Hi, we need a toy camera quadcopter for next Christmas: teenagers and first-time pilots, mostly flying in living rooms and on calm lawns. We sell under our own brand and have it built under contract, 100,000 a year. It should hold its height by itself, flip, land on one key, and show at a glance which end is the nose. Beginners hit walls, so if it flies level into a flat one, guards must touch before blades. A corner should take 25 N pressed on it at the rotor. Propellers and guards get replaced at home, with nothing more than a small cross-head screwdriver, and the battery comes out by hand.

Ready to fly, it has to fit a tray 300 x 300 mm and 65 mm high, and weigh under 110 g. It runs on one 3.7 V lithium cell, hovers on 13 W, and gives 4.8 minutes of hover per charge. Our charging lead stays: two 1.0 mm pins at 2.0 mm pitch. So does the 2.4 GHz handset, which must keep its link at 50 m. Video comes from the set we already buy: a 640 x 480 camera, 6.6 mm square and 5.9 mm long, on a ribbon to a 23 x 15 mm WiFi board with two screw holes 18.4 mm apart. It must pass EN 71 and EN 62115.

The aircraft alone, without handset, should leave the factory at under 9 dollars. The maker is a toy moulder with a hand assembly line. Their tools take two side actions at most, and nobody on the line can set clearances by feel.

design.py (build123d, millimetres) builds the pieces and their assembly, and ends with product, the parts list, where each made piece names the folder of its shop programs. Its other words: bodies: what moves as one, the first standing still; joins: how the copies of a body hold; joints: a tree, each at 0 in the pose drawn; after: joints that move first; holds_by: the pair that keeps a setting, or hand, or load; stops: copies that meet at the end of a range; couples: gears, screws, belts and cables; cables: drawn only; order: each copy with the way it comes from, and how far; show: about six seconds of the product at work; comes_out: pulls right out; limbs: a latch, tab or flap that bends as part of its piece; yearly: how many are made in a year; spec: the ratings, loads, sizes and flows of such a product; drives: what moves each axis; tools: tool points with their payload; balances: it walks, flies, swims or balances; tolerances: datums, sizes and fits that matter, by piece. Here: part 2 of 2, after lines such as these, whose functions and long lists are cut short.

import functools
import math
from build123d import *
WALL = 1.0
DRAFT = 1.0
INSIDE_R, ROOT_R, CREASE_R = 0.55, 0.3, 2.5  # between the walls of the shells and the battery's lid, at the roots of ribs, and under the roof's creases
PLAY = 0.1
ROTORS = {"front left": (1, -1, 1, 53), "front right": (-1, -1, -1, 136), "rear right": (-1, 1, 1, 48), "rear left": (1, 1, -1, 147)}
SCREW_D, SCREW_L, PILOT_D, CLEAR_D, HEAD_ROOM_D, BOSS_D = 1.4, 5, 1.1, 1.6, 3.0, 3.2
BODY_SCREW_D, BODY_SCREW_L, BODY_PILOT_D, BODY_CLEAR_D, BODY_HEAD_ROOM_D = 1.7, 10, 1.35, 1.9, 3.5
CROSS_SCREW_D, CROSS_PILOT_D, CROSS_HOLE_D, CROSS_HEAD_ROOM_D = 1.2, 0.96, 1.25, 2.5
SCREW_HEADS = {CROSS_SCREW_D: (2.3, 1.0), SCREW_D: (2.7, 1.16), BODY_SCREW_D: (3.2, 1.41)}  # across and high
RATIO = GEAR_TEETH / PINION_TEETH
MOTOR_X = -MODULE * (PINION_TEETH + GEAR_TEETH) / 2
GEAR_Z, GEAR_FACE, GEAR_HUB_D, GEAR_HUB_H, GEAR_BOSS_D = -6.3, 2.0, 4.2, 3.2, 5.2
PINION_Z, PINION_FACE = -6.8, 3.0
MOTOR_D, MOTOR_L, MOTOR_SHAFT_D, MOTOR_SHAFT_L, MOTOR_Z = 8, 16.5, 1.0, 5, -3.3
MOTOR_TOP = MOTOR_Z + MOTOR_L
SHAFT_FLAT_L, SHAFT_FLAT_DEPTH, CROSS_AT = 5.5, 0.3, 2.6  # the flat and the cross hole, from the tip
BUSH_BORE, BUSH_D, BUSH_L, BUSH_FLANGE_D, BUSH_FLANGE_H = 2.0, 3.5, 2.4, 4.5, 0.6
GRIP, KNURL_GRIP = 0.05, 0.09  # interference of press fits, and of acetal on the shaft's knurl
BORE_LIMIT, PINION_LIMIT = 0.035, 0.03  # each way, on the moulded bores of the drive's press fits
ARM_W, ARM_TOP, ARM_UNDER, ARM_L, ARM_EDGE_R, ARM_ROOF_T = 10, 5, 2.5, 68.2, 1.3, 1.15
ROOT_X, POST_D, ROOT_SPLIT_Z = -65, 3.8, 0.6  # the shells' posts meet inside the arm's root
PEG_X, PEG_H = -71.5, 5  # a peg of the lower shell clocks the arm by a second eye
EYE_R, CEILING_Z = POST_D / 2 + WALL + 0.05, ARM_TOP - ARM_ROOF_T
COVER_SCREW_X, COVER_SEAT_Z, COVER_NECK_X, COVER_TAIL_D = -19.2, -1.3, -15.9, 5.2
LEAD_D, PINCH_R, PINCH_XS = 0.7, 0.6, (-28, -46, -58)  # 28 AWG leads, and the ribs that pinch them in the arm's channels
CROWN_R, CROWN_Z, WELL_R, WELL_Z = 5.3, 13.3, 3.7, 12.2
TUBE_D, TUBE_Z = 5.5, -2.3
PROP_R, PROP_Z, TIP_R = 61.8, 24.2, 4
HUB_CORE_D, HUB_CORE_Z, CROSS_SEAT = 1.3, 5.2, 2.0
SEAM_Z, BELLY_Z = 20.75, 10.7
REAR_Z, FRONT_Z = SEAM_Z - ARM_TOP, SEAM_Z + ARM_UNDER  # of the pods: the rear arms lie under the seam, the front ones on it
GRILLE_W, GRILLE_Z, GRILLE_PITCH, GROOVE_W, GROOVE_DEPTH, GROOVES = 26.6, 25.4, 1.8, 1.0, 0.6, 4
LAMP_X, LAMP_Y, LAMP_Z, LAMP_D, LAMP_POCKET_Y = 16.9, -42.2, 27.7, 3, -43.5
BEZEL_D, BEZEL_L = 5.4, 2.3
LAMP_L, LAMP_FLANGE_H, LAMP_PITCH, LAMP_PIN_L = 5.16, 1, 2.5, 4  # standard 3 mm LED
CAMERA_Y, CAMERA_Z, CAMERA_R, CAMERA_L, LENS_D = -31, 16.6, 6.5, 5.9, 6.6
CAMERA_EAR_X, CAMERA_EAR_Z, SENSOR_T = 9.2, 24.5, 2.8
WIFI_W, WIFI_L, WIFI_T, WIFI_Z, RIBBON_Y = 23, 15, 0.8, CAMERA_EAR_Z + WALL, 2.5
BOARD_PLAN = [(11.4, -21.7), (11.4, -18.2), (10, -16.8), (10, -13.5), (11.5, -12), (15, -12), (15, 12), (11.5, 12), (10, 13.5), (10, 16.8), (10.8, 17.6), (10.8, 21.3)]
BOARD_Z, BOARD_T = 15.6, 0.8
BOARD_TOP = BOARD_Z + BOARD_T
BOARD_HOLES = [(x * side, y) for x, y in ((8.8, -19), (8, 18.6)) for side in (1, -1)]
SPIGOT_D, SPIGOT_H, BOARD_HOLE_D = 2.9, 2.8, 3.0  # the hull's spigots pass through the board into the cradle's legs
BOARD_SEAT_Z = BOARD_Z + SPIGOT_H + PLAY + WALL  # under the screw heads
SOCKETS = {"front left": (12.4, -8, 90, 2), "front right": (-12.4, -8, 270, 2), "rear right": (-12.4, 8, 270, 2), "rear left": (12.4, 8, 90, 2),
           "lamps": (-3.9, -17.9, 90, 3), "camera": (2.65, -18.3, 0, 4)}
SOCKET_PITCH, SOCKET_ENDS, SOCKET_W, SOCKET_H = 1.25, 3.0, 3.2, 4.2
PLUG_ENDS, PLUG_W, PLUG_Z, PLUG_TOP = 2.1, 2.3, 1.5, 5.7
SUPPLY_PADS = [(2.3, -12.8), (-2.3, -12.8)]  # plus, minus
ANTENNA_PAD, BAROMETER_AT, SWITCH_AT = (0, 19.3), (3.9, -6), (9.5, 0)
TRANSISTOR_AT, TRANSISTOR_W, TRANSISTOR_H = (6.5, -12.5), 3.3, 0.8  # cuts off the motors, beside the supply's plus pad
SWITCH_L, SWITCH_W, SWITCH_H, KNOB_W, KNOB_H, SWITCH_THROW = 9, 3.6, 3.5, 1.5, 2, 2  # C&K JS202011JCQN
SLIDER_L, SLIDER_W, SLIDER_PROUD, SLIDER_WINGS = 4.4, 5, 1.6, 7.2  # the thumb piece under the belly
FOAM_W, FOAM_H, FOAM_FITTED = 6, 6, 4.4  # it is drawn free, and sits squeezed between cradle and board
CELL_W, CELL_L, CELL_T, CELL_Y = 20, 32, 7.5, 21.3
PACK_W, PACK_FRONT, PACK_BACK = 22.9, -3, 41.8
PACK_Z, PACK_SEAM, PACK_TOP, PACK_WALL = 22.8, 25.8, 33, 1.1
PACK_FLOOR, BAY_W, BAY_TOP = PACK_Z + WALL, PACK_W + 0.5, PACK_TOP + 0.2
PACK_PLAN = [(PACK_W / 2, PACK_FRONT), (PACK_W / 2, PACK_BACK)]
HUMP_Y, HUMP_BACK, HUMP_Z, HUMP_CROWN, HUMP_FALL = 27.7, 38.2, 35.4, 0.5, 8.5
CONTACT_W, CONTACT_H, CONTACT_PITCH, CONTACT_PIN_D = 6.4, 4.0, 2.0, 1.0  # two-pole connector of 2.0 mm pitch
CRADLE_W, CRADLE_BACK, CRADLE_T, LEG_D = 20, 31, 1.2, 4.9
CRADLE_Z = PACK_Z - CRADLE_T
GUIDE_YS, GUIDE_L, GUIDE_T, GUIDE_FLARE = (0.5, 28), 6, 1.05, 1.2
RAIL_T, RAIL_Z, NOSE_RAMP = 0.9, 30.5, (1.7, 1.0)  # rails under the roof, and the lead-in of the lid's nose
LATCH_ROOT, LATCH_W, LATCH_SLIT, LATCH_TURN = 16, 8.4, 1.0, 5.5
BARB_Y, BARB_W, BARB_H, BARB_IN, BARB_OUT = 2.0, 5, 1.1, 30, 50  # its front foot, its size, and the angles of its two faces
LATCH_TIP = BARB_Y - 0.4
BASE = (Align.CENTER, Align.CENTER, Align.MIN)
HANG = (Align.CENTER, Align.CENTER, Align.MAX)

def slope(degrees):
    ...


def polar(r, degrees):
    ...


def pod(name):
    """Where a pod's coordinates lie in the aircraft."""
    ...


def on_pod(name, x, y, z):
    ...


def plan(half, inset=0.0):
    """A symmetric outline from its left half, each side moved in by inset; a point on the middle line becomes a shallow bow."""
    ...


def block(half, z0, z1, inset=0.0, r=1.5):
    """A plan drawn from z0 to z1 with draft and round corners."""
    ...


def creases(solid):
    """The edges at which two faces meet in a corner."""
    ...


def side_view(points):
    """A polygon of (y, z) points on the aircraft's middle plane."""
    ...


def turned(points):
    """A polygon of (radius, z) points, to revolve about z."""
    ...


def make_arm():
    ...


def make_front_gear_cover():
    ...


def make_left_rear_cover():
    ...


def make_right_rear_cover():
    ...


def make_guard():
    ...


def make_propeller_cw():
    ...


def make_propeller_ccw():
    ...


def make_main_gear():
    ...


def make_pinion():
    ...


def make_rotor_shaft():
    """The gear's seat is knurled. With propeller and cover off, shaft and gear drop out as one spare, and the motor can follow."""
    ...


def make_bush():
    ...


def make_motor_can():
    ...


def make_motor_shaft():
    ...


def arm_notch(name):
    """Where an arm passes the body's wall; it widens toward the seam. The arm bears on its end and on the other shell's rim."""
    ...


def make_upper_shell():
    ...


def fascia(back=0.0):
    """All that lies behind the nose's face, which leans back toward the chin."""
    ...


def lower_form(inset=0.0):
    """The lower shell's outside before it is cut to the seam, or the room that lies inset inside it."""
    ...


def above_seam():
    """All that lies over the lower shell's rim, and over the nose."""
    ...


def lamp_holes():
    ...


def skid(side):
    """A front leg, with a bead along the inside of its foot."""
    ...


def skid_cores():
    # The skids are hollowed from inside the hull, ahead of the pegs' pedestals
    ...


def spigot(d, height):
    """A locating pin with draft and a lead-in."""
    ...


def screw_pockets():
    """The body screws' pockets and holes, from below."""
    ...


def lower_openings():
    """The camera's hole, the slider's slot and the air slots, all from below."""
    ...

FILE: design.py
@functools.cache
def make_lower_shell():
    with BuildPart() as grooves:
        with Locations(*[(0, LAMP_Y - 4, GRILLE_Z + k * GRILLE_PITCH) for k in range(GROOVES)]):
            Box(GRILLE_W, 6, GROOVE_W)
        add(fascia(GROOVE_DEPTH), mode=Mode.SUBTRACT)
    with BuildPart() as lamp_pockets:
        with BuildSketch(Plane.XZ.offset(-LAMP_POCKET_Y)):
            with Locations(*[(side * (LAMP_X + 3), LAMP_Z + 3) for side in (1, -1)]):
                RectangleRounded(10, 10, 1.5)
        extrude(amount=6, taper=-3)
        with Locations(*[Location((side * LAMP_X, LAMP_POCKET_Y, LAMP_Z), (90, 0, 0)) for side in (1, -1)]):
            Cone(BEZEL_D / 2, BEZEL_D / 2 - 0.15, BEZEL_L, align=BASE, mode=Mode.SUBTRACT)
    with BuildPart() as shell:
        add(lower_form())
        add(lower_form(WALL), mode=Mode.SUBTRACT)
        add(above_seam(), mode=Mode.SUBTRACT)
        add(grooves.part, mode=Mode.SUBTRACT)
        add(lamp_pockets.part, mode=Mode.SUBTRACT)
        add(lamp_holes(), mode=Mode.SUBTRACT)
        for name in ("rear left", "rear right"):
            add(arm_notch(name), mode=Mode.SUBTRACT)
        for side in (1, -1):
            add(skid(side))
        add(skid_cores(), mode=Mode.SUBTRACT)
        # Sill under the battery
        with Locations((0, PACK_BACK - 0.3, SEAM_Z)):
            Box(PACK_W, 0.9, PACK_Z - SEAM_Z - 0.3, align=BASE)
        # Pedestals with a post and a peg for each arm, spigoted posts for the board, and bosses for the camera
        with BuildPart() as inside:
            for name in ROTORS:
                with Locations(on_pod(name, ROOT_X, 0, -ARM_UNDER)):
                    Cone(EYE_R + 0.1, EYE_R, 4, align=HANG)
                    add(spigot(POST_D, ARM_UNDER + ROOT_SPLIT_Z - 2 * PLAY))
                x, y, z = on_pod(name, PEG_X, 0, -ARM_UNDER)
                with Locations((x, y, z)):
                    Cone(2.7 + (z - BELLY_Z) * slope(0.6), 2.7, z - BELLY_Z, align=HANG)
                    add(spigot(POST_D, PEG_H))
                with Locations((x, y, z + PEG_H)):
                    Cone(0.9 - (z + PEG_H - BELLY_Z) * slope(0.55), 0.9, z + PEG_H - BELLY_Z, align=HANG, mode=Mode.SUBTRACT)
            with Locations(*[(x, y, BOARD_Z) for x, y in BOARD_HOLES]):
                Cone(2.15, 2.05, BOARD_Z - BELLY_Z, align=HANG)
                add(spigot(SPIGOT_D, SPIGOT_H))
            with Locations(*[(x, y, BOARD_Z + SPIGOT_H) for x, y in BOARD_HOLES]):
                Cone(PILOT_D / 2 - 0.04, PILOT_D / 2 + 0.02, SCREW_L + 0.5, align=HANG, mode=Mode.SUBTRACT)
            with Locations(*[(side * CAMERA_EAR_X, CAMERA_Y, CAMERA_EAR_Z) for side in (1, -1)]):
                Cone(BOSS_D / 2 + 0.1, BOSS_D / 2, 6, align=HANG)
                Cylinder(PILOT_D / 2, SCREW_L - WALL, align=HANG, mode=Mode.SUBTRACT)
            add(lower_form(WALL / 2), mode=Mode.INTERSECT)
        add(screw_pockets(), mode=Mode.SUBTRACT)
        add(lower_openings(), mode=Mode.SUBTRACT)
    return shell.part


@functools.cache
def make_camera_housing():
    """Built about the middle of its ball."""
    rise = CAMERA_EAR_Z - CAMERA_Z
    with BuildPart() as housing:
        with BuildSketch(Plane.XY.offset(rise)):
            SlotCenterToCenter(2 * CAMERA_EAR_X, 4.2)
            Circle(CAMERA_R + 0.15)
            with GridLocations(2 * CAMERA_EAR_X, 0, 2, 1):
                Circle(CLEAR_D / 2, mode=Mode.SUBTRACT)
        extrude(amount=WALL)
        for r, top, mode in ((CAMERA_R, rise, Mode.ADD), (CAMERA_R - WALL, rise + WALL, Mode.SUBTRACT)):
            with BuildSketch(Plane.XZ):
                with BuildLine():
                    RadiusArc((0, -r), (r, 0), -r)
                    Polyline((r, 0), (r + 0.12, top), (0, top), (0, -r))
                make_face()
            revolve(axis=Axis.Z, mode=mode)
        # Seat: the square sensor block slides through a notched rib onto a step, which level and aim it
        half = (LENS_D + PLAY) / 2
        with BuildPart():
            with Locations((0, 0.9 - SENSOR_T, 0)):
                Box(2 * CAMERA_R, CAMERA_R, CAMERA_R, align=(Align.CENTER, Align.MAX, Align.MAX))
            with BuildSketch(Plane.XY.offset(2.5)):
                with Locations((0, -0.3)):
                    Rectangle(2 * CAMERA_R, 0.9)
            extrude(amount=-2.5 - CAMERA_R, taper=-0.6)
            Sphere(CAMERA_R - WALL / 2, mode=Mode.INTERSECT)
            with BuildSketch(Plane.XZ.offset(SENSOR_T)):
                side = [(half, -half), (half + 0.05, 1.7), (half + 0.6, 2.5)]
                Polygon(*side, *[(-x, z) for x, z in side[::-1]], align=None)
            extrude(amount=-CAMERA_R, mode=Mode.SUBTRACT)
        Cylinder(LENS_D / 2 + 0.03, CAMERA_R + 1, rotation=(90, 0, 0), align=BASE, mode=Mode.SUBTRACT)
    return housing.part


@functools.cache
def make_camera():
    """Lens barrel on a square sensor block; it looks along z."""
    with BuildPart() as camera:
        Box(LENS_D, LENS_D, SENSOR_T, align=BASE)
        Cylinder(LENS_D / 2 - 0.07, CAMERA_L, align=BASE)
        chamfer(camera.edges().group_by(Axis.Z)[-1], 0.4)
        with Locations((0, 0, CAMERA_L)):
            Cone(1.0, 1.9, 0.6, align=HANG, mode=Mode.SUBTRACT)
    return camera.part


@functools.cache
def make_wifi_module():
    with BuildPart() as module:
        with BuildSketch():
            RectangleRounded(WIFI_W, WIFI_L, 1)
            with GridLocations(2 * CAMERA_EAR_X, 0, 2, 1):
                Circle(CLEAR_D / 2, mode=Mode.SUBTRACT)
        extrude(amount=WIFI_T)
        with Locations((0, -1, WIFI_T)):
            Box(12, 10, 1.6, align=BASE)
        with Locations((0, RIBBON_Y, 0)):
            Box(6, 2.5, 1.2, align=HANG)
    return module.part


@functools.cache
def make_lamp():
    with BuildPart() as lamp:
        Cylinder(LAMP_D / 2, LAMP_L, align=BASE)
        fillet(lamp.edges().group_by(Axis.Z)[-1], LAMP_D / 2 - 0.01)
        Cylinder(LAMP_D / 2 + 0.4, LAMP_FLANGE_H, align=BASE)
        with GridLocations(LAMP_PITCH, 0, 2, 1):
            Box(0.5, 0.5, LAMP_PIN_L, align=HANG)
    return lamp.part


# ---------------------------------------------------------------- battery and board


def contact_window():
    """The connector's place in the front wall of the case."""
    with BuildPart() as window:
        with Locations((0, PACK_FRONT + 0.5, PACK_FLOOR)):
            Box(CONTACT_W + PLAY, 2, CONTACT_H + PLAY, align=BASE)
    return window.part


def barb(grow=0.0):
    """The latch's barb, or grown its pocket: a shallow face lets the battery in, and a steep one holds it."""
    high, front = BARB_H + grow, BARB_Y - grow
    crest = front + high / slope(BARB_OUT)
    with BuildPart() as form:
        extrude(side_view([(front, PACK_Z), (crest + 0.3 + grow + high / slope(BARB_IN), PACK_Z), (crest + 0.3 + grow, PACK_Z + high), (crest, PACK_Z + high)]), BARB_W / 2 + 4 * grow, both=True)
    return form.part


@functools.cache
def make_battery_tray():
    with BuildPart() as tray:
        add(block(PACK_PLAN, PACK_SEAM, PACK_Z))
        chamfer(tray.edges().group_by(Axis.Z)[0], 0.5)
        add(block(PACK_PLAN, PACK_SEAM, PACK_FLOOR, PACK_WALL), mode=Mode.SUBTRACT)
        add(contact_window(), mode=Mode.SUBTRACT)
        # Stops for the connector and the cell, and tongues that locate the lid
        with Locations(*[(0, CELL_Y + end * (CELL_L / 2 + 0.8), PACK_FLOOR) for end in (1, -1)]):
            Box(14, 1, 1.2, align=BASE)
        with Locations(*[(side * 2.6, PACK_FRONT + 5.55, PACK_FLOOR) for side in (1, -1)]):
            Box(1.2, 1.4, 2, align=BASE)
        with Locations(*[(side * 7, y, PACK_FLOOR) for side in (1, -1) for y in (PACK_FRONT + 1.7, PACK_BACK - 2)]):
            Box(4, 1, PACK_SEAM - PACK_FLOOR + 0.9, align=BASE)
        with Locations(*[(side * 7, y, PACK_FLOOR) for side in (1, -1) for y in (PACK_FRONT + 1.1, PACK_BACK - 1.3)]):
            Box(4, 0.9, PACK_SEAM - PACK_FLOOR, align=BASE)
        for x, height in ((PACK_W / 2 - 1.7, PACK_SEAM - PACK_FLOOR + 0.9), (PACK_W / 2 - 1.1, PACK_SEAM - PACK_FLOOR)):
            with Locations((x, PACK_FRONT + 5.5, PACK_FLOOR), (-x, PACK_FRONT + 5.5, PACK_FLOOR)):
                Box(1, 4, height, align=BASE)
        # Blind pocket for the latch, under a hump between the connector and the cell; the case stays shut
        with Locations((0, PACK_FRONT + 4.85, PACK_FLOOR)):
            Box(BARB_W + 2.6, 3, 1.2, align=(Align.CENTER, Align.MIN, Align.MIN))
        add(barb(PLAY), mode=Mode.SUBTRACT)
    return tray.part


def lid_form(inset=0.0):
    """A ramp at the nose, low under the roof, then a hump that carries the roof's line on to the tail."""
    run, fall = NOSE_RAMP
    with BuildPart() as form:
        add(block(PACK_PLAN, PACK_SEAM, PACK_SEAM + 12, inset))
        extrude(side_view([(PACK_FRONT - 1, PACK_SEAM), (PACK_BACK + 0.3 - 1.1 * inset, PACK_SEAM), (HUMP_BACK - 1.1 * inset - 1.4, 37), (HUMP_Y + inset + 0.1, 37),
                           (HUMP_Y + inset, PACK_TOP - inset), (PACK_FRONT + run + 0.3 * inset, PACK_TOP - inset), (PACK_FRONT - run, PACK_TOP - 2 * fall - 1.2 * inset)]), PACK_W, both=True, mode=Mode.INTERSECT)
        with BuildSketch(Plane.XZ.offset(-HUMP_Y)):
            with BuildLine():
                half, eaves = PACK_W / 2 + 1, HUMP_Z - HUMP_CROWN - inset
                SagittaArc((-half, eaves), (half, eaves), HUMP_CROWN)
                Polyline((half, eaves), (half, 10), (-half, 10), (-half, eaves))
            make_face()
        extrude(amount=40, dir=(0, 1, -slope(HUMP_FALL)), both=True, mode=Mode.INTERSECT)
        if not inset:
            top = form.faces().sort_by(Axis.Z)[-1]
            fillet(top.edges().sort_by(Axis.Y)[1:], 1)
        elif inset == PACK_WALL:
            fillet([e for e in creases(form.part) if e.center().Z > PACK_SEAM + PLAY], INSIDE_R)
    return form.part


@functools.cache
def make_battery_lid():
    with BuildPart() as lid:
        add(lid_form())
        add(lid_form(PACK_WALL), mode=Mode.SUBTRACT)
        add(contact_window(), mode=Mode.SUBTRACT)
    return lid.part


@functools.cache
def make_cell():
    with BuildPart() as cell:
        Box(CELL_W, CELL_L, CELL_T, align=BASE)
        fillet(cell.edges().filter_by(Axis.Y), 2)
    return cell.part


@functools.cache
def make_battery_socket():
    """Its mouth is at y = 0; a flange bears on the inside of the case."""
    with BuildPart() as socket:
        Box(CONTACT_W, 4.8, CONTACT_H, align=(Align.CENTER, Align.MIN, Align.MIN))
        with Locations((0, PACK_WALL + 0.6, 0)):
            Box(CONTACT_W + 1.6, 1, CONTACT_H, align=BASE)
        with Locations(*[Location((side * CONTACT_PITCH / 2, 0, CONTACT_H / 2), (90, 0, 0)) for side in (1, -1)]):
            CounterSinkHole(CONTACT_PIN_D / 2 + 0.03, CONTACT_PIN_D / 2 + 0.4, 4)
    return socket.part


@functools.cache
def make_battery_plug():
    """Its face is at y = 0, with two pins toward +y."""
    with BuildPart() as plug:
        Box(CONTACT_W, 4, CONTACT_H, align=(Align.CENTER, Align.MAX, Align.MIN))
        with Locations((0, -2, 0)):
            Box(CONTACT_W + 2, 1.2, CONTACT_H, align=BASE)
        with Locations(*[Location((side * CONTACT_PITCH / 2, 0, CONTACT_H / 2), (90, 0, 0)) for side in (1, -1)]):
            Cylinder(CONTACT_PIN_D / 2, 3.6, align=HANG)
        chamfer(plug.edges().group_by(Axis.Y)[-1], 0.25)
    return plug.part


def battery_guides(inner):
    """Plans of the cradle's guides, which flare toward the tail; with inner 0, of the deck under them."""
    with BuildSketch() as guides:
        for y in GUIDE_YS:
            face = [(BAY_W / 2, y - GUIDE_L / 2), (BAY_W / 2, y), (BAY_W / 2 + GUIDE_FLARE, y + GUIDE_L / 2)]
            Polygon(*[(x + GUIDE_T, y) for x, y in face], *[(x * inner, y) for x, y in face[::-1]], align=None)
        mirror(about=Plane.YZ)
    return guides.sketch


@functools.cache
def make_battery_cradle():
    """Clamps the board, keeps the cell off it, guides the battery and carries its plug and latch."""
    leg_x, front = BOARD_HOLES[0]
    with BuildPart() as cradle:
        with BuildSketch(Plane.XY.offset(CRADLE_Z)):
            add(plan([(CRADLE_W / 2, front), (CRADLE_W / 2, CRADLE_BACK)]))
            add(battery_guides(0))
            with Locations(*BOARD_HOLES):
                Circle(LEG_D / 2 + 0.1)
            with Locations((0, front)):
                RectangleRounded(2 * leg_x - LEG_D, 21, 1.5, mode=Mode.SUBTRACT)
            with Locations((0, LATCH_ROOT)):
                Rectangle(LATCH_W + 2 * LATCH_SLIT, LATCH_ROOT - LATCH_TIP + LATCH_SLIT, align=(Align.CENTER, Align.MAX), mode=Mode.SUBTRACT)
                Rectangle(LATCH_W, LATCH_ROOT - LATCH_TIP, align=(Align.CENTER, Align.MAX))
            with Locations((0, CRADLE_BACK - 5.5)):
                RectangleRounded(12, 6, 1.5, mode=Mode.SUBTRACT)
        extrude(amount=CRADLE_T)
        add(barb())
        extrude(Pos(0, 0, PACK_Z) * battery_guides(1), 2.4, dir=(0, 0, 1), taper=DRAFT)
        # Holder of the plug, whose face stops the battery
        with BuildSketch(Plane.XY.offset(PACK_Z)):
            with Locations((0, PACK_FRONT - 2)):
                Rectangle(CONTACT_W + 4.6, 4)
        extrude(amount=WALL + 3, taper=0.6)
        with Locations((0, PACK_FRONT - 2, PACK_FLOOR)):
            Box(CONTACT_W + 2 * PLAY, 5, 4, align=BASE, mode=Mode.SUBTRACT)
            Box(CONTACT_W + 2 + 2 * PLAY, 1.2 + 2 * PLAY, 4, align=BASE, mode=Mode.SUBTRACT)
        # Pad that presses the foam on the barometer
        with Locations((*BAROMETER_AT, BOARD_TOP + FOAM_FITTED)):
            Box(FOAM_W + 0.4, FOAM_W + 0.4, PACK_Z - BOARD_TOP - FOAM_FITTED, align=BASE)
        # Legs: each sits over a spigot of the hull, and sinks its screw's head under the deck
        with Locations(*[(x, y, BOARD_TOP) for x, y in BOARD_HOLES]):
            Cone(LEG_D / 2, LEG_D / 2 + 0.06, CRADLE_Z - BOARD_TOP, align=BASE)
            Cone(BOARD_HOLE_D / 2 + 0.02, BOARD_HOLE_D / 2 - 0.02, BOARD_SEAT_Z - WALL - BOARD_TOP, align=BASE, mode=Mode.SUBTRACT)
        with Locations(*[(x, y, BOARD_SEAT_Z) for x, y in BOARD_HOLES]):
            Cone(HEAD_ROOM_D / 2, HEAD_ROOM_D / 2 + 0.05, PACK_Z - BOARD_SEAT_Z, align=BASE, mode=Mode.SUBTRACT)
            Cylinder(CLEAR_D / 2, WALL, align=HANG, mode=Mode.SUBTRACT)
    return cradle.part


@functools.cache
def make_flight_board():
    with BuildPart() as board:
        extrude(plan(BOARD_PLAN), BOARD_T)
        with Locations(*BOARD_HOLES):
            Hole(BOARD_HOLE_D / 2)
    return board.part


@functools.cache
def make_barometer_foam():
    with BuildPart() as foam:
        with BuildSketch():
            RectangleRounded(FOAM_W, FOAM_W, 1)
        extrude(amount=FOAM_H)
    return foam.part


@functools.cache
def make_socket(poles):
    span = (poles - 1) * SOCKET_PITCH
    with BuildPart() as socket:
        Box(span + SOCKET_ENDS, SOCKET_W, SOCKET_H, align=BASE)
        with Locations((0, 0, PLUG_Z)):
            Box(span + PLUG_ENDS, PLUG_W, SOCKET_H, align=BASE, mode=Mode.SUBTRACT)
        with Locations((0, SOCKET_W / 2, PLUG_Z)):
            Box(1.3, 1.2, SOCKET_H, align=BASE, mode=Mode.SUBTRACT)
    return socket.part


@functools.cache
def make_plug(poles):
    """About its socket's foot; a rib keys it."""
    span = (poles - 1) * SOCKET_PITCH
    with BuildPart() as plug:
        with Locations((0, 0, PLUG_Z)):
            Box(span + PLUG_ENDS + GRIP, PLUG_W, PLUG_TOP - PLUG_Z, align=BASE)
        with Locations((0, SOCKET_W / 2 - 0.4, PLUG_Z)):
            Box(1.2, 0.8, PLUG_TOP - PLUG_Z, align=BASE)
        with Locations((0, 0, PLUG_TOP)):
            Box(span + SOCKET_ENDS, PLUG_W, 0.8, align=HANG)
    return plug.part


@functools.cache
def make_power_transistor():
    """Cuts all four motors off the cell when the switch is off."""
    with BuildPart() as transistor:
        Box(TRANSISTOR_W, TRANSISTOR_W, TRANSISTOR_H, align=BASE)
    return transistor.part


@functools.cache
def make_switch_case():
    """Hangs under the board."""
    with BuildPart() as case:
        Box(SWITCH_L, SWITCH_W, SWITCH_H, align=HANG)
        with Locations((0, 0, -SWITCH_H / 2)):
            Box(SWITCH_THROW + KNOB_W, KNOB_W + 0.06, SWITCH_H, align=HANG, mode=Mode.SUBTRACT)
    return case.part


@functools.cache
def make_switch_knob():
    with BuildPart() as knob:
        Box(KNOB_W, KNOB_W, SWITCH_H / 2 + KNOB_H, align=HANG)
    return knob.part


@functools.cache
def make_switch_slider():
    """Ribbed thumb piece on the switch's knob; its wings keep it in the hull. z = 0 is the belly's outside."""
    case_z = BOARD_Z - SWITCH_H - BELLY_Z
    with BuildPart() as slider:
        with BuildSketch(Plane.XY.offset(WALL + 2 * PLAY)):
            RectangleRounded(SLIDER_L, SLIDER_W, 0.6)
        extrude(amount=-WALL - 2 * PLAY - SLIDER_PROUD, taper=DRAFT)
        with BuildSketch(Plane.XY.offset(WALL + PLAY)):
            RectangleRounded(SLIDER_L, SLIDER_WINGS, 0.6)
        extrude(amount=WALL)
        with BuildSketch(Plane.XY.offset(-SLIDER_PROUD)):
            with GridLocations(1.4, 0, 3, 1):
                Rectangle(0.9, SLIDER_W - 1)
        extrude(amount=-0.4, taper=20)
        with Locations((0, 0, case_z - PLAY)):
            Box(SLIDER_L, SWITCH_W + 4 * PLAY, WALL, align=BASE, mode=Mode.SUBTRACT)
            Box(KNOB_W - GRIP, KNOB_W - GRIP, KNOB_H - PLAY, align=HANG, mode=Mode.SUBTRACT)
    return slider.part


@functools.cache
def make_screw(d, length):
    """Pan-head tapping screw with a cross recess."""
    across, high = SCREW_HEADS[d]
    with BuildPart() as screw:
        revolve(turned([(0, -length), (0.1 * d, -length), (d / 2, 0.8 * d - length), (d / 2, 0), (across / 2, 0), (across / 2, 0.58 * high), (0.34 * across, high), (0, high)]), Axis.Z)
        with Locations((0, 0, high)):
            for turn in (0, 90):
                Box(d, 0.3, high / 2, rotation=(0, 0, turn), align=HANG, mode=Mode.SUBTRACT)
    return screw.part


FLIP = Rot(180, 0, 0)
KNOB_AT = (SWITCH_AT[0] + SWITCH_THROW / 2, SWITCH_AT[1])


def rotor(name, z):
    """A place on a rotor's axis, turned as its blades stand."""
    return Location(on_pod(name, 0, 0, z), (0, 0, ROTORS[name][3]))


def spindle(name, z):
    """A place on a rotor's axis, with y toward the shaft's flat and the cross screw's head."""
    return rotor(name, z) * Rot(0, 0, 0 if ROTORS[name][2] > 0 else 180)


def socket_place(name):
    x, y, turn, _ = SOCKETS[name]
    return Location((x, y, BOARD_TOP), (0, 0, turn))


if __name__ == "__main__":
    short_screw, body_screw, cross_screw = make_screw(SCREW_D, SCREW_L), make_screw(BODY_SCREW_D, BODY_SCREW_L), make_screw(CROSS_SCREW_D, SCREW_L)
    assembly = Compound(children=[
        Location() * make_lower_shell(),  # Lower shell-1
        Location() * make_upper_shell(),  # Upper shell-1
        *[pod(n) * make_arm() for n in ROTORS],  # Arm
        *[pod(n) * make_front_gear_cover() for n in ("front left", "front right")],  # Front gear cover
        pod("rear right") * make_right_rear_cover(),  # Right rear cover-1
        pod("rear left") * make_left_rear_cover(),  # Left rear cover-1
        *[pod(n) * make_guard() for n in ROTORS],  # Guard
        *[pod(n) * Pos(0, 0, WELL_Z) * make_bush() for n in ROTORS],  # Bush
        *[pod(n) * Pos(0, 0, TUBE_Z) * FLIP * make_bush() for n in ROTORS],  # Bush
        *[pod(n) * Pos(MOTOR_X, 0, MOTOR_Z) * make_motor_can() for n in ROTORS],  # Motor can
        *[pod(n) * Pos(MOTOR_X, 0, MOTOR_Z) * make_motor_shaft() for n in ROTORS],  # Motor shaft
        *[pod(n) * Pos(MOTOR_X, 0, PINION_Z) * make_pinion() for n in ROTORS],  # Pinion
        *[pod(n) * Pos(0, 0, GEAR_Z) * make_main_gear() for n in ROTORS],  # Main gear
        *[spindle(n, GEAR_Z) * make_rotor_shaft() for n in ROTORS],  # Rotor shaft
        rotor("front left", PROP_Z) * make_propeller_cw(),  # Black propeller CW-1
        rotor("front right", PROP_Z) * make_propeller_ccw(),  # Black propeller CCW-1
        rotor("rear right", PROP_Z) * make_propeller_cw(),  # Orange propeller CW-1
        rotor("rear left", PROP_Z) * make_propeller_ccw(),  # Orange propeller CCW-1
        Pos(0, CAMERA_Y, CAMERA_Z) * make_camera_housing(),  # Camera housing-1
        Location((0, CAMERA_Y, CAMERA_Z), (90, 0, 0)) * make_camera(),  # Camera-1
        Pos(0, CAMERA_Y, WIFI_Z) * make_wifi_module(),  # WiFi module-1
        *[Location((side * LAMP_X, LAMP_Y + LAMP_FLANGE_H, LAMP_Z), (90, 0, 0)) * make_lamp() for side in (1, -1)],  # Lamp
        Pos(0, 0, BOARD_Z) * make_flight_board(),  # Flight board-1
        *[socket_place(n) * make_socket(2) for n in ROTORS],  # Socket
        *[socket_place(n) * make_plug(2) for n in ROTORS],  # Plug
        socket_place("lamps") * make_socket(3),  # Lamp socket-1
        socket_place("lamps") * make_plug(3),  # Lamp plug-1
        socket_place("camera") * make_socket(4),  # Camera socket-1
        socket_place("camera") * make_plug(4),  # Camera plug-1
        Pos(*TRANSISTOR_AT, BOARD_TOP) * make_power_transistor(),  # Power transistor-1
        Pos(*SWITCH_AT, BOARD_Z) * make_switch_case(),  # Switch case-1
        Pos(*KNOB_AT, BOARD_Z - SWITCH_H / 2) * make_switch_knob(),  # Switch knob-1
        Pos(*KNOB_AT, BELLY_Z) * make_switch_slider(),  # Switch slider-1
        Location() * make_battery_cradle(),  # Battery cradle-1
        Pos(*BAROMETER_AT, BOARD_TOP - 0.3) * make_barometer_foam(),  # Barometer foam-1
        Pos(0, PACK_FRONT, PACK_FLOOR) * make_battery_plug(),  # Battery plug-1
        Location() * make_battery_tray(),  # Battery tray-1
        Location() * make_battery_lid(),  # Battery lid-1
        Pos(0, CELL_Y, PACK_FLOOR) * make_cell(),  # Cell-1
        Pos(0, PACK_FRONT, PACK_FLOOR) * make_battery_socket(),  # Battery socket-1
        *[spindle(n, PROP_Z - CROSS_AT) * Location((0, CROSS_SEAT, 0), (-90, 0, 0)) * cross_screw for n in ROTORS],  # Propeller screw

        *[pod(n) * Pos(COVER_SCREW_X, 0, COVER_SEAT_Z) * FLIP * short_screw for n in ROTORS],  # Cover screw
        *[Pos(x, y, BOARD_SEAT_Z) * short_screw for x, y in BOARD_HOLES],  # Board screw
        *[Pos(side * CAMERA_EAR_X, CAMERA_Y, WIFI_Z + WIFI_T) * short_screw for side in (1, -1)],  # Camera screw
        *[pod(n) * Pos(ROOT_X, 0, -ARM_UNDER - WALL) * FLIP * body_screw for n in ROTORS],  # Body screw
    ])

UP, DOWN = [0, 0, 1], [0, 0, -1]
ORANGE, BLACK = "#f4480f plastic", "#262c2d plastic"
NUMBER = {name: k + 1 for k, name in enumerate(ROTORS)}
COVER = dict(zip(ROTORS, ("Front gear cover-1", "Front gear cover-2", "Right rear cover-1", "Left rear cover-1")))
PROPELLER = dict(zip(ROTORS, ("Black propeller CW-1", "Black propeller CCW-1", "Orange propeller CW-1", "Orange propeller CCW-1")))
SOCKET_COPIES = [*[f"Socket-{k}" for k in NUMBER.values()], "Lamp socket-1", "Camera socket-1"]
PLUG_COPIES = [*[f"Plug-{k}" for k in NUMBER.values()], "Lamp plug-1", "Camera plug-1"]
BATTERY = ["Battery tray-1", "Battery lid-1", "Cell-1", "Battery socket-1"]


def copies(piece, count):
    return [f"{piece}-{k + 1}" for k in range(count)]


def put(what, way=None, travel=30):
    return {"put": [what] if isinstance(what, str) else what, **({"from": way, "travel": travel} if way else {})}


def arm_steps(name):
    """One drive, built aside."""
    k = NUMBER[name]
    return [
        {"group": f"{name} motor", "steps": [put([f"Motor can-{k}", f"Motor shaft-{k}"]), put(f"Pinion-{k}", DOWN, 8)]},
        {"group": f"{name} spindle", "steps": [put(f"Rotor shaft-{k}"), put(f"Main gear-{k}", UP)]},
        {"group": f"{name} arm", "steps": [
            put(f"Arm-{k}"), put(f"Bush-{k}", UP, 10), put(f"Bush-{k + 4}", DOWN, 10), put(f"@{name} motor", DOWN),
            put(f"@{name} spindle", DOWN, 35), put(COVER[name], DOWN, 20), put(f"Cover screw-{k}", DOWN, 15)]}]


def cable(d, colour, corners, body="frame"):
    """A lead that runs straight from corner to corner, and bends round each."""
    corners = [Vector(p) for p in corners]
    ways = [(b - a).normalized() for a, b in zip(corners, corners[1:])]
    stations = [(corners[0], ways[0])]
    for corner, before, after in zip(corners[1:], ways, ways[1:]):
        reach = max(LEAD_BEND * d * slope(before.get_angle(after) / 2), 1)
        stations += [(corner - before * reach, before), (corner + after * reach, after)]
    stations.append((corners[-1], ways[-1]))
    return {"d": d, "finish": f"{colour} rubber", "through": [[body, [round(v, 2) for v in p], [round(v, 3) for v in way]] for p, way in stations]}


def into_plug(name, pole, z):
    """The last corner, at height z, and the end of a lead that drops into one pole of a plug."""
    end = (socket_place(name) * Pos(pole * SOCKET_PITCH / 2, 0, PLUG_TOP)).position
    return [(end.X, end.Y, z), tuple(end)]


def motor_lead(name, pole, colour):
    """From the motor's back, down the tower, along the arm's rail on the waist's side and out of its root. The two leads lie one over the other."""
    sx, sy, *_ = ROTORS[name]
    rail = -sx * sy
    duct_x, duct_y = MOTOR_X - MOTOR_D / 2 - 0.7, pole * rail * 0.38
    rail_y, run_z = rail * (ARM_W / 2 - WALL - LEAD_D / 2 - 0.08), 1.2 + pole * 0.4
    in_arm = [(MOTOR_X, duct_y, MOTOR_TOP + 0.35), (duct_x, duct_y, MOTOR_TOP + 0.75), (duct_x, duct_y, run_z), (COVER_SCREW_X, rail_y, run_z),
              (PEG_X + 0.2 + pole * 0.4, rail_y, run_z)]
    loop_z = FRONT_Z + run_z + (0.8 if sy > 0 else 1.9)
    rise = [on_pod(name, PEG_X + pole * 0.2, rail_y, loop_z - REAR_Z)] if sy > 0 else []
    return cable(LEAD_D, colour, [on_pod(name, *p) for p in in_arm] + rise + into_plug(name, pole, loop_z))


def lamp_lead(side, pole):
    """From a lamp's pin, over the WiFi module. Each anode has an outer pole of the plug, and the cathodes share the middle one."""
    x, y, z = side * LAMP_X + pole * LAMP_PITCH / 2, LAMP_Y + LAMP_FLANGE_H + LAMP_PIN_L, LAMP_Z + 1.8 + pole * 0.35
    corners = [(x, y, LAMP_Z), (x, y + 2, LAMP_Z), (side * 8 + pole * 0.6, -28, z), *into_plug("lamps", 2 * side if pole > 0 else 0, z)]
    return cable(0.5, "red" if pole > 0 else "black", corners)


LEAD_BEND = 3.8  # radius, in diameters
WIFI_LEAD_Z = WIFI_Z + WIFI_T / 2
CONTACT_Z = PACK_FLOOR + CONTACT_H / 2
POLES = ((1, "red"), (-1, "black"))
CAMERA_POLES = ((-3, "black"), (-1, "red"), (1, "yellow"), (3, "white"))  # ground, supply and the serial line both ways
RIBBON = (-0.75, -0.25, 0.25, 0.75)  # the camera's supply, ground and two data lines
product = {
    "name": "Toy camera quadcopter",
    "yearly": 100000,
    "pieces": {
        "Lower shell": {"folder": "lower_shell", "material": "ABS", "finish": ORANGE},
        "Upper shell": {"folder": "upper_shell", "material": "ABS", "finish": ORANGE},
        "Arm": {"folder": "arm", "material": "ABS", "finish": ORANGE},
        "Front gear cover": {"folder": "front_gear_cover", "material": "ABS", "finish": ORANGE},
        "Right rear cover": {"folder": "right_rear_cover", "material": "ABS", "finish": ORANGE},
        "Left rear cover": {"folder": "left_rear_cover", "material": "ABS", "finish": ORANGE},
        "Guard": {"folder": "guard", "material": "PP", "finish": ORANGE},
        "Pinion": {"folder": "pinion", "material": "PA6", "finish": "white plastic"},
        "Main gear": {"folder": "main_gear", "material": "acetal (POM)", "finish": "white plastic"},
        "Rotor shaft": {"folder": "rotor_shaft", "material": "stainless steel 304", "finish": "stainless steel"},
        "Black propeller CW": {"folder": "propeller_cw", "material": "PP", "finish": BLACK},
        "Black propeller CCW": {"folder": "propeller_ccw", "material": "PP", "finish": BLACK},
        "Orange propeller CW": {"folder": "propeller_cw", "material": "PP", "finish": ORANGE},
        "Orange propeller CCW": {"folder": "propeller_ccw", "material": "PP", "finish": ORANGE},
        "Switch slider": {"folder": "switch_slider", "material": "ABS", "finish": BLACK},
        "Camera housing": {"folder": "camera_housing", "material": "ABS", "finish": ORANGE},
        "Battery cradle": {"folder": "battery_cradle", "material": "ABS", "finish": ORANGE},
        "Battery tray": {"folder": "battery_tray", "material": "ABS", "finish": ORANGE},
        "Battery lid": {"folder": "battery_lid", "material": "ABS", "finish": ORANGE},
        "Flight board": {"folder": "flight_board", "material": "FR4", "finish": "green"},
        "Barometer foam": {"folder": "barometer_foam", "material": "foam", "finish": "black foam"},
        "Motor can": {"bought": "brushed coreless motor 8 x 16.5, 3.7 V, 50000 rpm, 4 W", "material": "steel", "finish": "nickel", "grams": 4.1},
        "Motor shaft": {"bought": "brushed coreless motor 8 x 16.5, 3.7 V, 50000 rpm, 4 W", "material": "steel", "finish": "steel", "grams": 0.1},
        "Bush": {"bought": "flanged plain bush 2 x 3.5 x 3, sintered bronze, oil-filled", "material": "sintered bronze", "finish": "bronze", "grams": 0.16},
        "Camera": {"bought": "camera module 640 x 480 with lens and ribbon", "material": "plastic", "finish": "black plastic", "grams": 0.5},
        "WiFi module": {"bought": "WiFi video module 2.4 GHz with serial port, 3.7 V 0.7 W", "material": "FR4", "finish": "#14407a plastic", "grams": 1.8},
        "Lamp": {"bought": "LED 3", "finish": "clear"},
        "Socket": {"bought": "two-pole socket header, 1.25 mm pitch, 2 A", "material": "PA6", "finish": "white plastic", "grams": 0.06},
        "Plug": {"bought": "two-pole keyed plug, 1.25 mm pitch, 2 A", "material": "PA6", "finish": "white plastic", "grams": 0.04},
        "Lamp socket": {"bought": "three-pole socket header, 1.25 mm pitch, 1 A", "material": "PA6", "finish": "white plastic", "grams": 0.08},
        "Lamp plug": {"bought": "three-pole keyed plug, 1.25 mm pitch, 1 A", "material": "PA6", "finish": "white plastic", "grams": 0.05},
        "Camera socket": {"bought": "four-pole socket header, 1.25 mm pitch, 1 A", "material": "PA6", "finish": "white plastic", "grams": 0.1},
        "Camera plug": {"bought": "four-pole keyed plug, 1.25 mm pitch, 1 A", "material": "PA6", "finish": "white plastic", "grams": 0.07},
        "Power transistor": {"bought": "P-channel MOSFET 3.3 x 3.3, 20 V, 8 milliohm at 2.5 V gate drive", "material": "plastic", "finish": "black plastic", "grams": 0.03},
        "Switch case": {"bought": "slide switch JS202011JCQN, two poles of 0.3 A", "material": "steel", "finish": "nickel", "grams": 0.3},
        "Switch knob": {"bought": "slide switch JS202011JCQN, two poles of 0.3 A", "material": "PA6", "finish": "black plastic", "grams": 0.02},
        "Battery plug": {"bought": "two-pole battery plug, 2.0 mm pitch, 9 A", "material": "PA6", "finish": "black plastic", "grams": 0.25},
        "Battery socket": {"bought": "two-pole battery socket, 2.0 mm pitch, 9 A", "material": "PA6", "finish": "black plastic", "grams": 0.25},
        "Cell": {"bought": "lithium polymer pouch cell 752032, 3.7 V 300 mAh 30C, with protection board and thermistor", "material": "aluminium", "finish": "aluminium", "grams": 8.5},
        **{f"{use} screw": {"bought": f"TAPPING {SCREW_D}x{SCREW_L}"} for use in ("Cover", "Board", "Camera")},
        "Propeller screw": {"bought": f"TAPPING {CROSS_SCREW_D}x{SCREW_L}", "finish": "blackened steel"},
        "Body screw": {"bought": f"TAPPING {BODY_SCREW_D}x{BODY_SCREW_L}"},
    },
    "bodies": {
        "frame": ["Lower shell-1"],
        **{f"{n} rotor": [f"Rotor shaft-{k}", f"Main gear-{k}", PROPELLER[n], f"Propeller screw-{k}"] for n, k in NUMBER.items()},
        **{f"{n} pinion": [f"Motor shaft-{k}", f"Pinion-{k}"] for n, k in NUMBER.items()},
        "battery": BATTERY,
        "knob": ["Switch knob-1", "Switch slider-1"],
    },
    "joins": [
        *[[a, b, "press"] for n, k in NUMBER.items() for a, b in (
            (f"Bush-{k}", f"Arm-{k}"), (f"Bush-{k + 4}", f"Arm-{k}"), (f"Motor can-{k}", f"Arm-{k}"), (f"Pinion-{k}", f"Motor shaft-{k}"),
            (f"Main gear-{k}", f"Rotor shaft-{k}"))],
        ["Switch slider-1", "Switch knob-1", "press"],
        *[[f"Guard-{k}", f"Arm-{k}", "snap"] for k in NUMBER.values()],
        *[[lamp, "Lower shell-1", "glue"] for lamp in copies("Lamp", 2)],
        ["Camera-1", "Camera housing-1", "glue"],
        *[[part, "Flight board-1", "solder"] for part in (*SOCKET_COPIES, "Power transistor-1", "Switch case-1")],
        *[[plug, socket, "press"] for plug, socket in zip(PLUG_COPIES, SOCKET_COPIES)],  # friction locks that unplug by hand
        ["Battery plug-1", "Battery cradle-1", "glue"],
        ["Barometer foam-1", "Battery cradle-1", "glue"],  # self-adhesive
        ["Cell-1", "Battery tray-1", "glue"],  # double-sided tape
        ["Battery lid-1", "Battery tray-1", "weld"],  # ultrasonic; the ridge that melts is not drawn
    ],
    # The drive's moulded bores are held close about their size, so that each still grips at its largest.
    "tolerances": {
        "Pinion": {"features": [{"at": [0, 0, PINION_FACE / 2], "size": [-PINION_LIMIT, PINION_LIMIT]}]},
        "Main gear": {"features": [{"at": [0, 0, GEAR_HUB_H / 2], "size": [-BORE_LIMIT, BORE_LIMIT]}]},
        "Arm": {"features": [{"at": [0, (BUSH_D - GRIP) / 2, z], "size": [-BORE_LIMIT, BORE_LIMIT]} for z in (TUBE_Z + BUSH_L / 2, WELL_Z - BUSH_L / 2)]},
    },
    "joints": [
        *[{"name": f"{n} rotor", "type": "hinge", "on": "frame", "moves": f"{n} rotor", "at": on_pod(n, 0, 0, WELL_Z / 2), "axis": UP} for n in ROTORS],
        *[{"name": f"{n} motor", "type": "hinge", "on": "frame", "moves": f"{n} pinion", "at": on_pod(n, MOTOR_X, 0, 0), "axis": UP} for n in ROTORS],
        # No finger works the latch: a pull on the battery cams it down
        {"name": "battery", "type": "slide", "on": "frame", "moves": "battery", "at": [0, CELL_Y, CONTACT_Z], "axis": [0, 1, 0], "range": [0, 48],
         "comes_out": True, "after": {"latch": LATCH_TURN}, "holds_by": ["Battery cradle-1", "Battery tray-1"]},
        # The switch is on at 0, and has its own detent.
        {"name": "switch", "type": "slide", "on": "frame", "moves": "knob", "at": [*SWITCH_AT, BOARD_Z - SWITCH_H], "axis": [-1, 0, 0], "range": [0, SWITCH_THROW],
         "holds_by": ["Switch case-1", "Switch knob-1"]},
    ],
    "limbs": [{"name": "latch", "of": "Battery cradle-1", "box": [[-LATCH_W / 2 - 0.3, LATCH_TIP - 0.3, PACK_Z - 2], [LATCH_W / 2 + 0.3, LATCH_ROOT, PACK_Z + 2]],
               "at": [0, LATCH_ROOT, PACK_Z - CRADLE_T / 2], "axis": [1, 0, 0], "range": [0, LATCH_TURN]}],
    "stops": [{"joint": "battery", "at": 0, "between": ["Battery socket-1", "Battery plug-1"]},
              *[{"joint": "switch", "at": at, "between": ["Switch knob-1", "Switch case-1"]} for at in (0, SWITCH_THROW)]],
    "couples": [{"follows": f"{n} motor", "drive": f"{n} rotor", "ratio": -RATIO, "between": [f"Pinion-{k}", f"Main gear-{k}"]} for n, k in NUMBER.items()],
    # The motor gives 0.69 mN m an ampere, through 57:11 at 90%: rated at 1.15 A, and 2 A at the controller's limit.
    # A rotor takes 2.7 mN m in hover (4600 rpm, 24 g of thrust, 1 A) and 4.7 at full throttle (6100 rpm, 42 g, 1.6 A).
    "drives": [{"joint": f"{n} rotor", "by": [f"Motor can-{k}", f"Motor shaft-{k}"], "rated": 0.0032, "peak": 0.006, "speed": 38000, "brake": False} for n, k in NUMBER.items()],
    "tools": [{"on": "Camera-1", "at": [0, CAMERA_Y - CAMERA_R, CAMERA_Z], "payload_kg": 0}],
    "balances": True,
    # VBAT, 3.7 V, 3.5 A in hover and 6.7 A at full throttle: cell, red and black leads, battery socket and plug, 22 AWG leads, board pads J1.
    #   The cell's own protection board cuts it off when it is shorted, overcharged, empty or hot.
    #   Cut-off: P-channel MOSFET Q6 lies between VBAT and all four motors. The slide switch's second pole pulls its gate to ground when on;
    #   when off, a resistor holds the gate at VBAT, and Q6 stays shut.
    #   Motors: low-side MOSFETs Q1 to Q4 with flyback diodes and shunts R11 to R14, sockets J2 to J5, a pair of 28 AWG leads through each arm.
    #   A blocked motor (0.89 ohm) would draw 4.2 A. U1 reads its shunt in every pulse through the amplifier U6 (1 V an ampere),
    #   trims the pulses to hold it to 2 A (8.3 A in all), and stops all four when one has stood at that limit for 0.3 s, by which time it has warmed by under 2 K.
    # VSW, 3.7 V, 0.26 A: VBAT through the slide switch, which the motors' current does not pass.
    #   WiFi module, 0.2 A: socket J7;
    #   Lamps, 20 mA: transistor Q5 and a resistor for each, three-pole socket J6.
    # +3V0, 40 mA: regulator U2 from VSW, for the controller U1, the gyro U3, the barometer U4, the amplifier U6 and the radio U5 with its wire antenna.
    # There are no brakes or encoders. The stop key is on the handset; switched off, resistors hold the MOSFETs shut.
    "cables": [
        *[motor_lead(n, pole, colour) for n in ROTORS for pole, colour in zip((1, -1), ("red", "blue") if ROTORS[n][2] > 0 else ("white", "black"))],
        *[lamp_lead(side, pole) for side in (1, -1) for pole in (1, -1)],
        *[cable(0.6, colour, [(SOCKETS["camera"][0] + pole * SOCKET_PITCH / 2, CAMERA_Y + WIFI_L / 2, WIFI_LEAD_Z), *into_plug("camera", pole, WIFI_LEAD_Z)]) for pole, colour in CAMERA_POLES],
        *[cable(0.5, "brown", [(x, CAMERA_Y, CAMERA_Z + 1.5), (x, CAMERA_Y + RIBBON_Y, CAMERA_Z + 1.5), (x, CAMERA_Y + RIBBON_Y, CAMERA_EAR_Z - 0.2)]) for x in RIBBON],
        *[cable(1.2, colour, [(pole * CONTACT_PITCH / 2, PACK_FRONT - 4, CONTACT_Z), (*pad, CONTACT_Z), (*pad, BOARD_TOP)]) for (pole, colour), pad in zip(POLES, SUPPLY_PADS)],
        *[cable(1.2, colour, [(pole * CONTACT_PITCH / 2, y, CONTACT_Z) for y in (PACK_FRONT + 4.8, CELL_Y - CELL_L / 2)], "battery") for pole, colour in POLES],
        cable(0.6, "grey", [(*ANTENNA_PAD, BOARD_TOP), *[(x, y, BOARD_TOP + 2.6) for x, y in (ANTENNA_PAD, (-5, 30), (0, 36), (9, 36))]]),  # quarter-wave antenna, open at its end
    ],
    "order": [
        *[step for n in ROTORS for step in arm_steps(n)],
        {"group": "camera", "steps": [put("Camera housing-1"), {"put": ["Camera-1"], "path": [[0, 2.5, 0], [0, 0, 16]]}]},
        {"group": "board", "steps": [put("Flight board-1"), put([*SOCKET_COPIES, "Power transistor-1"], UP, 10), put(["Switch case-1", "Switch knob-1"], DOWN, 10), put("Switch slider-1", DOWN, 10)]},
        {"group": "cradle", "steps": [put("Battery cradle-1"), put("Barometer foam-1", DOWN, 12)]},
        {"group": "battery", "steps": [put("Battery tray-1"), put("Battery socket-1", UP, 10), put("Cell-1", UP, 12), put("Battery lid-1", UP, 15)]},
        put("Lower shell-1"),
        {"put": copies("Lamp", 2), "path": [[0, 6, 0], [0, 0, 15]]},
        put("@camera", UP), put("WiFi module-1", UP, 15), put(copies("Camera screw", 2), UP, 15),
        # The battery plug's leads are soldered to the bare board; the plug stands up through the cradle's notch, and drops into its holder last.
        put("@board", UP), put("@cradle", UP), put(copies("Board screw", 4), UP, 20), put("Battery plug-1", UP, 10),
        *[put(f"@{n} arm", UP, 40) for n in ROTORS],
        put(PLUG_COPIES, UP, 20),
        put("Upper shell-1", UP), put(copies("Body screw", 4), DOWN),
        put(list(PROPELLER.values()), UP, 20),
        *[put(f"Propeller screw-{NUMBER[n]}", [*polar(hand, angle + 90), 0], 10) for n, (_, _, hand, angle) in ROTORS.items()],
        *[put(f"Guard-{NUMBER[n]}", [sx * math.sqrt(0.5), sy * math.sqrt(0.5), 0], 22) for n, (sx, sy, *_) in ROTORS.items()],
        put("@battery", [0, 1, 0], 50),
    ],
    "show": [{"light": True, "seconds": 0.5},
             *[{"move": {f"{n} rotor": -ROTORS[n][2] * 360 * t for n, t in zip(ROTORS, turns)}, "seconds": 1.4, "steady": True}
               for turns in ((1, 1, 1, 1), (4, 4, 4, 4), (8, 6, 8, 6), (10, 8, 12, 10))]],
    "spec": {"size": [260, 260, None], "grams": 85, "volts": 3.7, "watts": 13, "run_hours": 0.08},
}
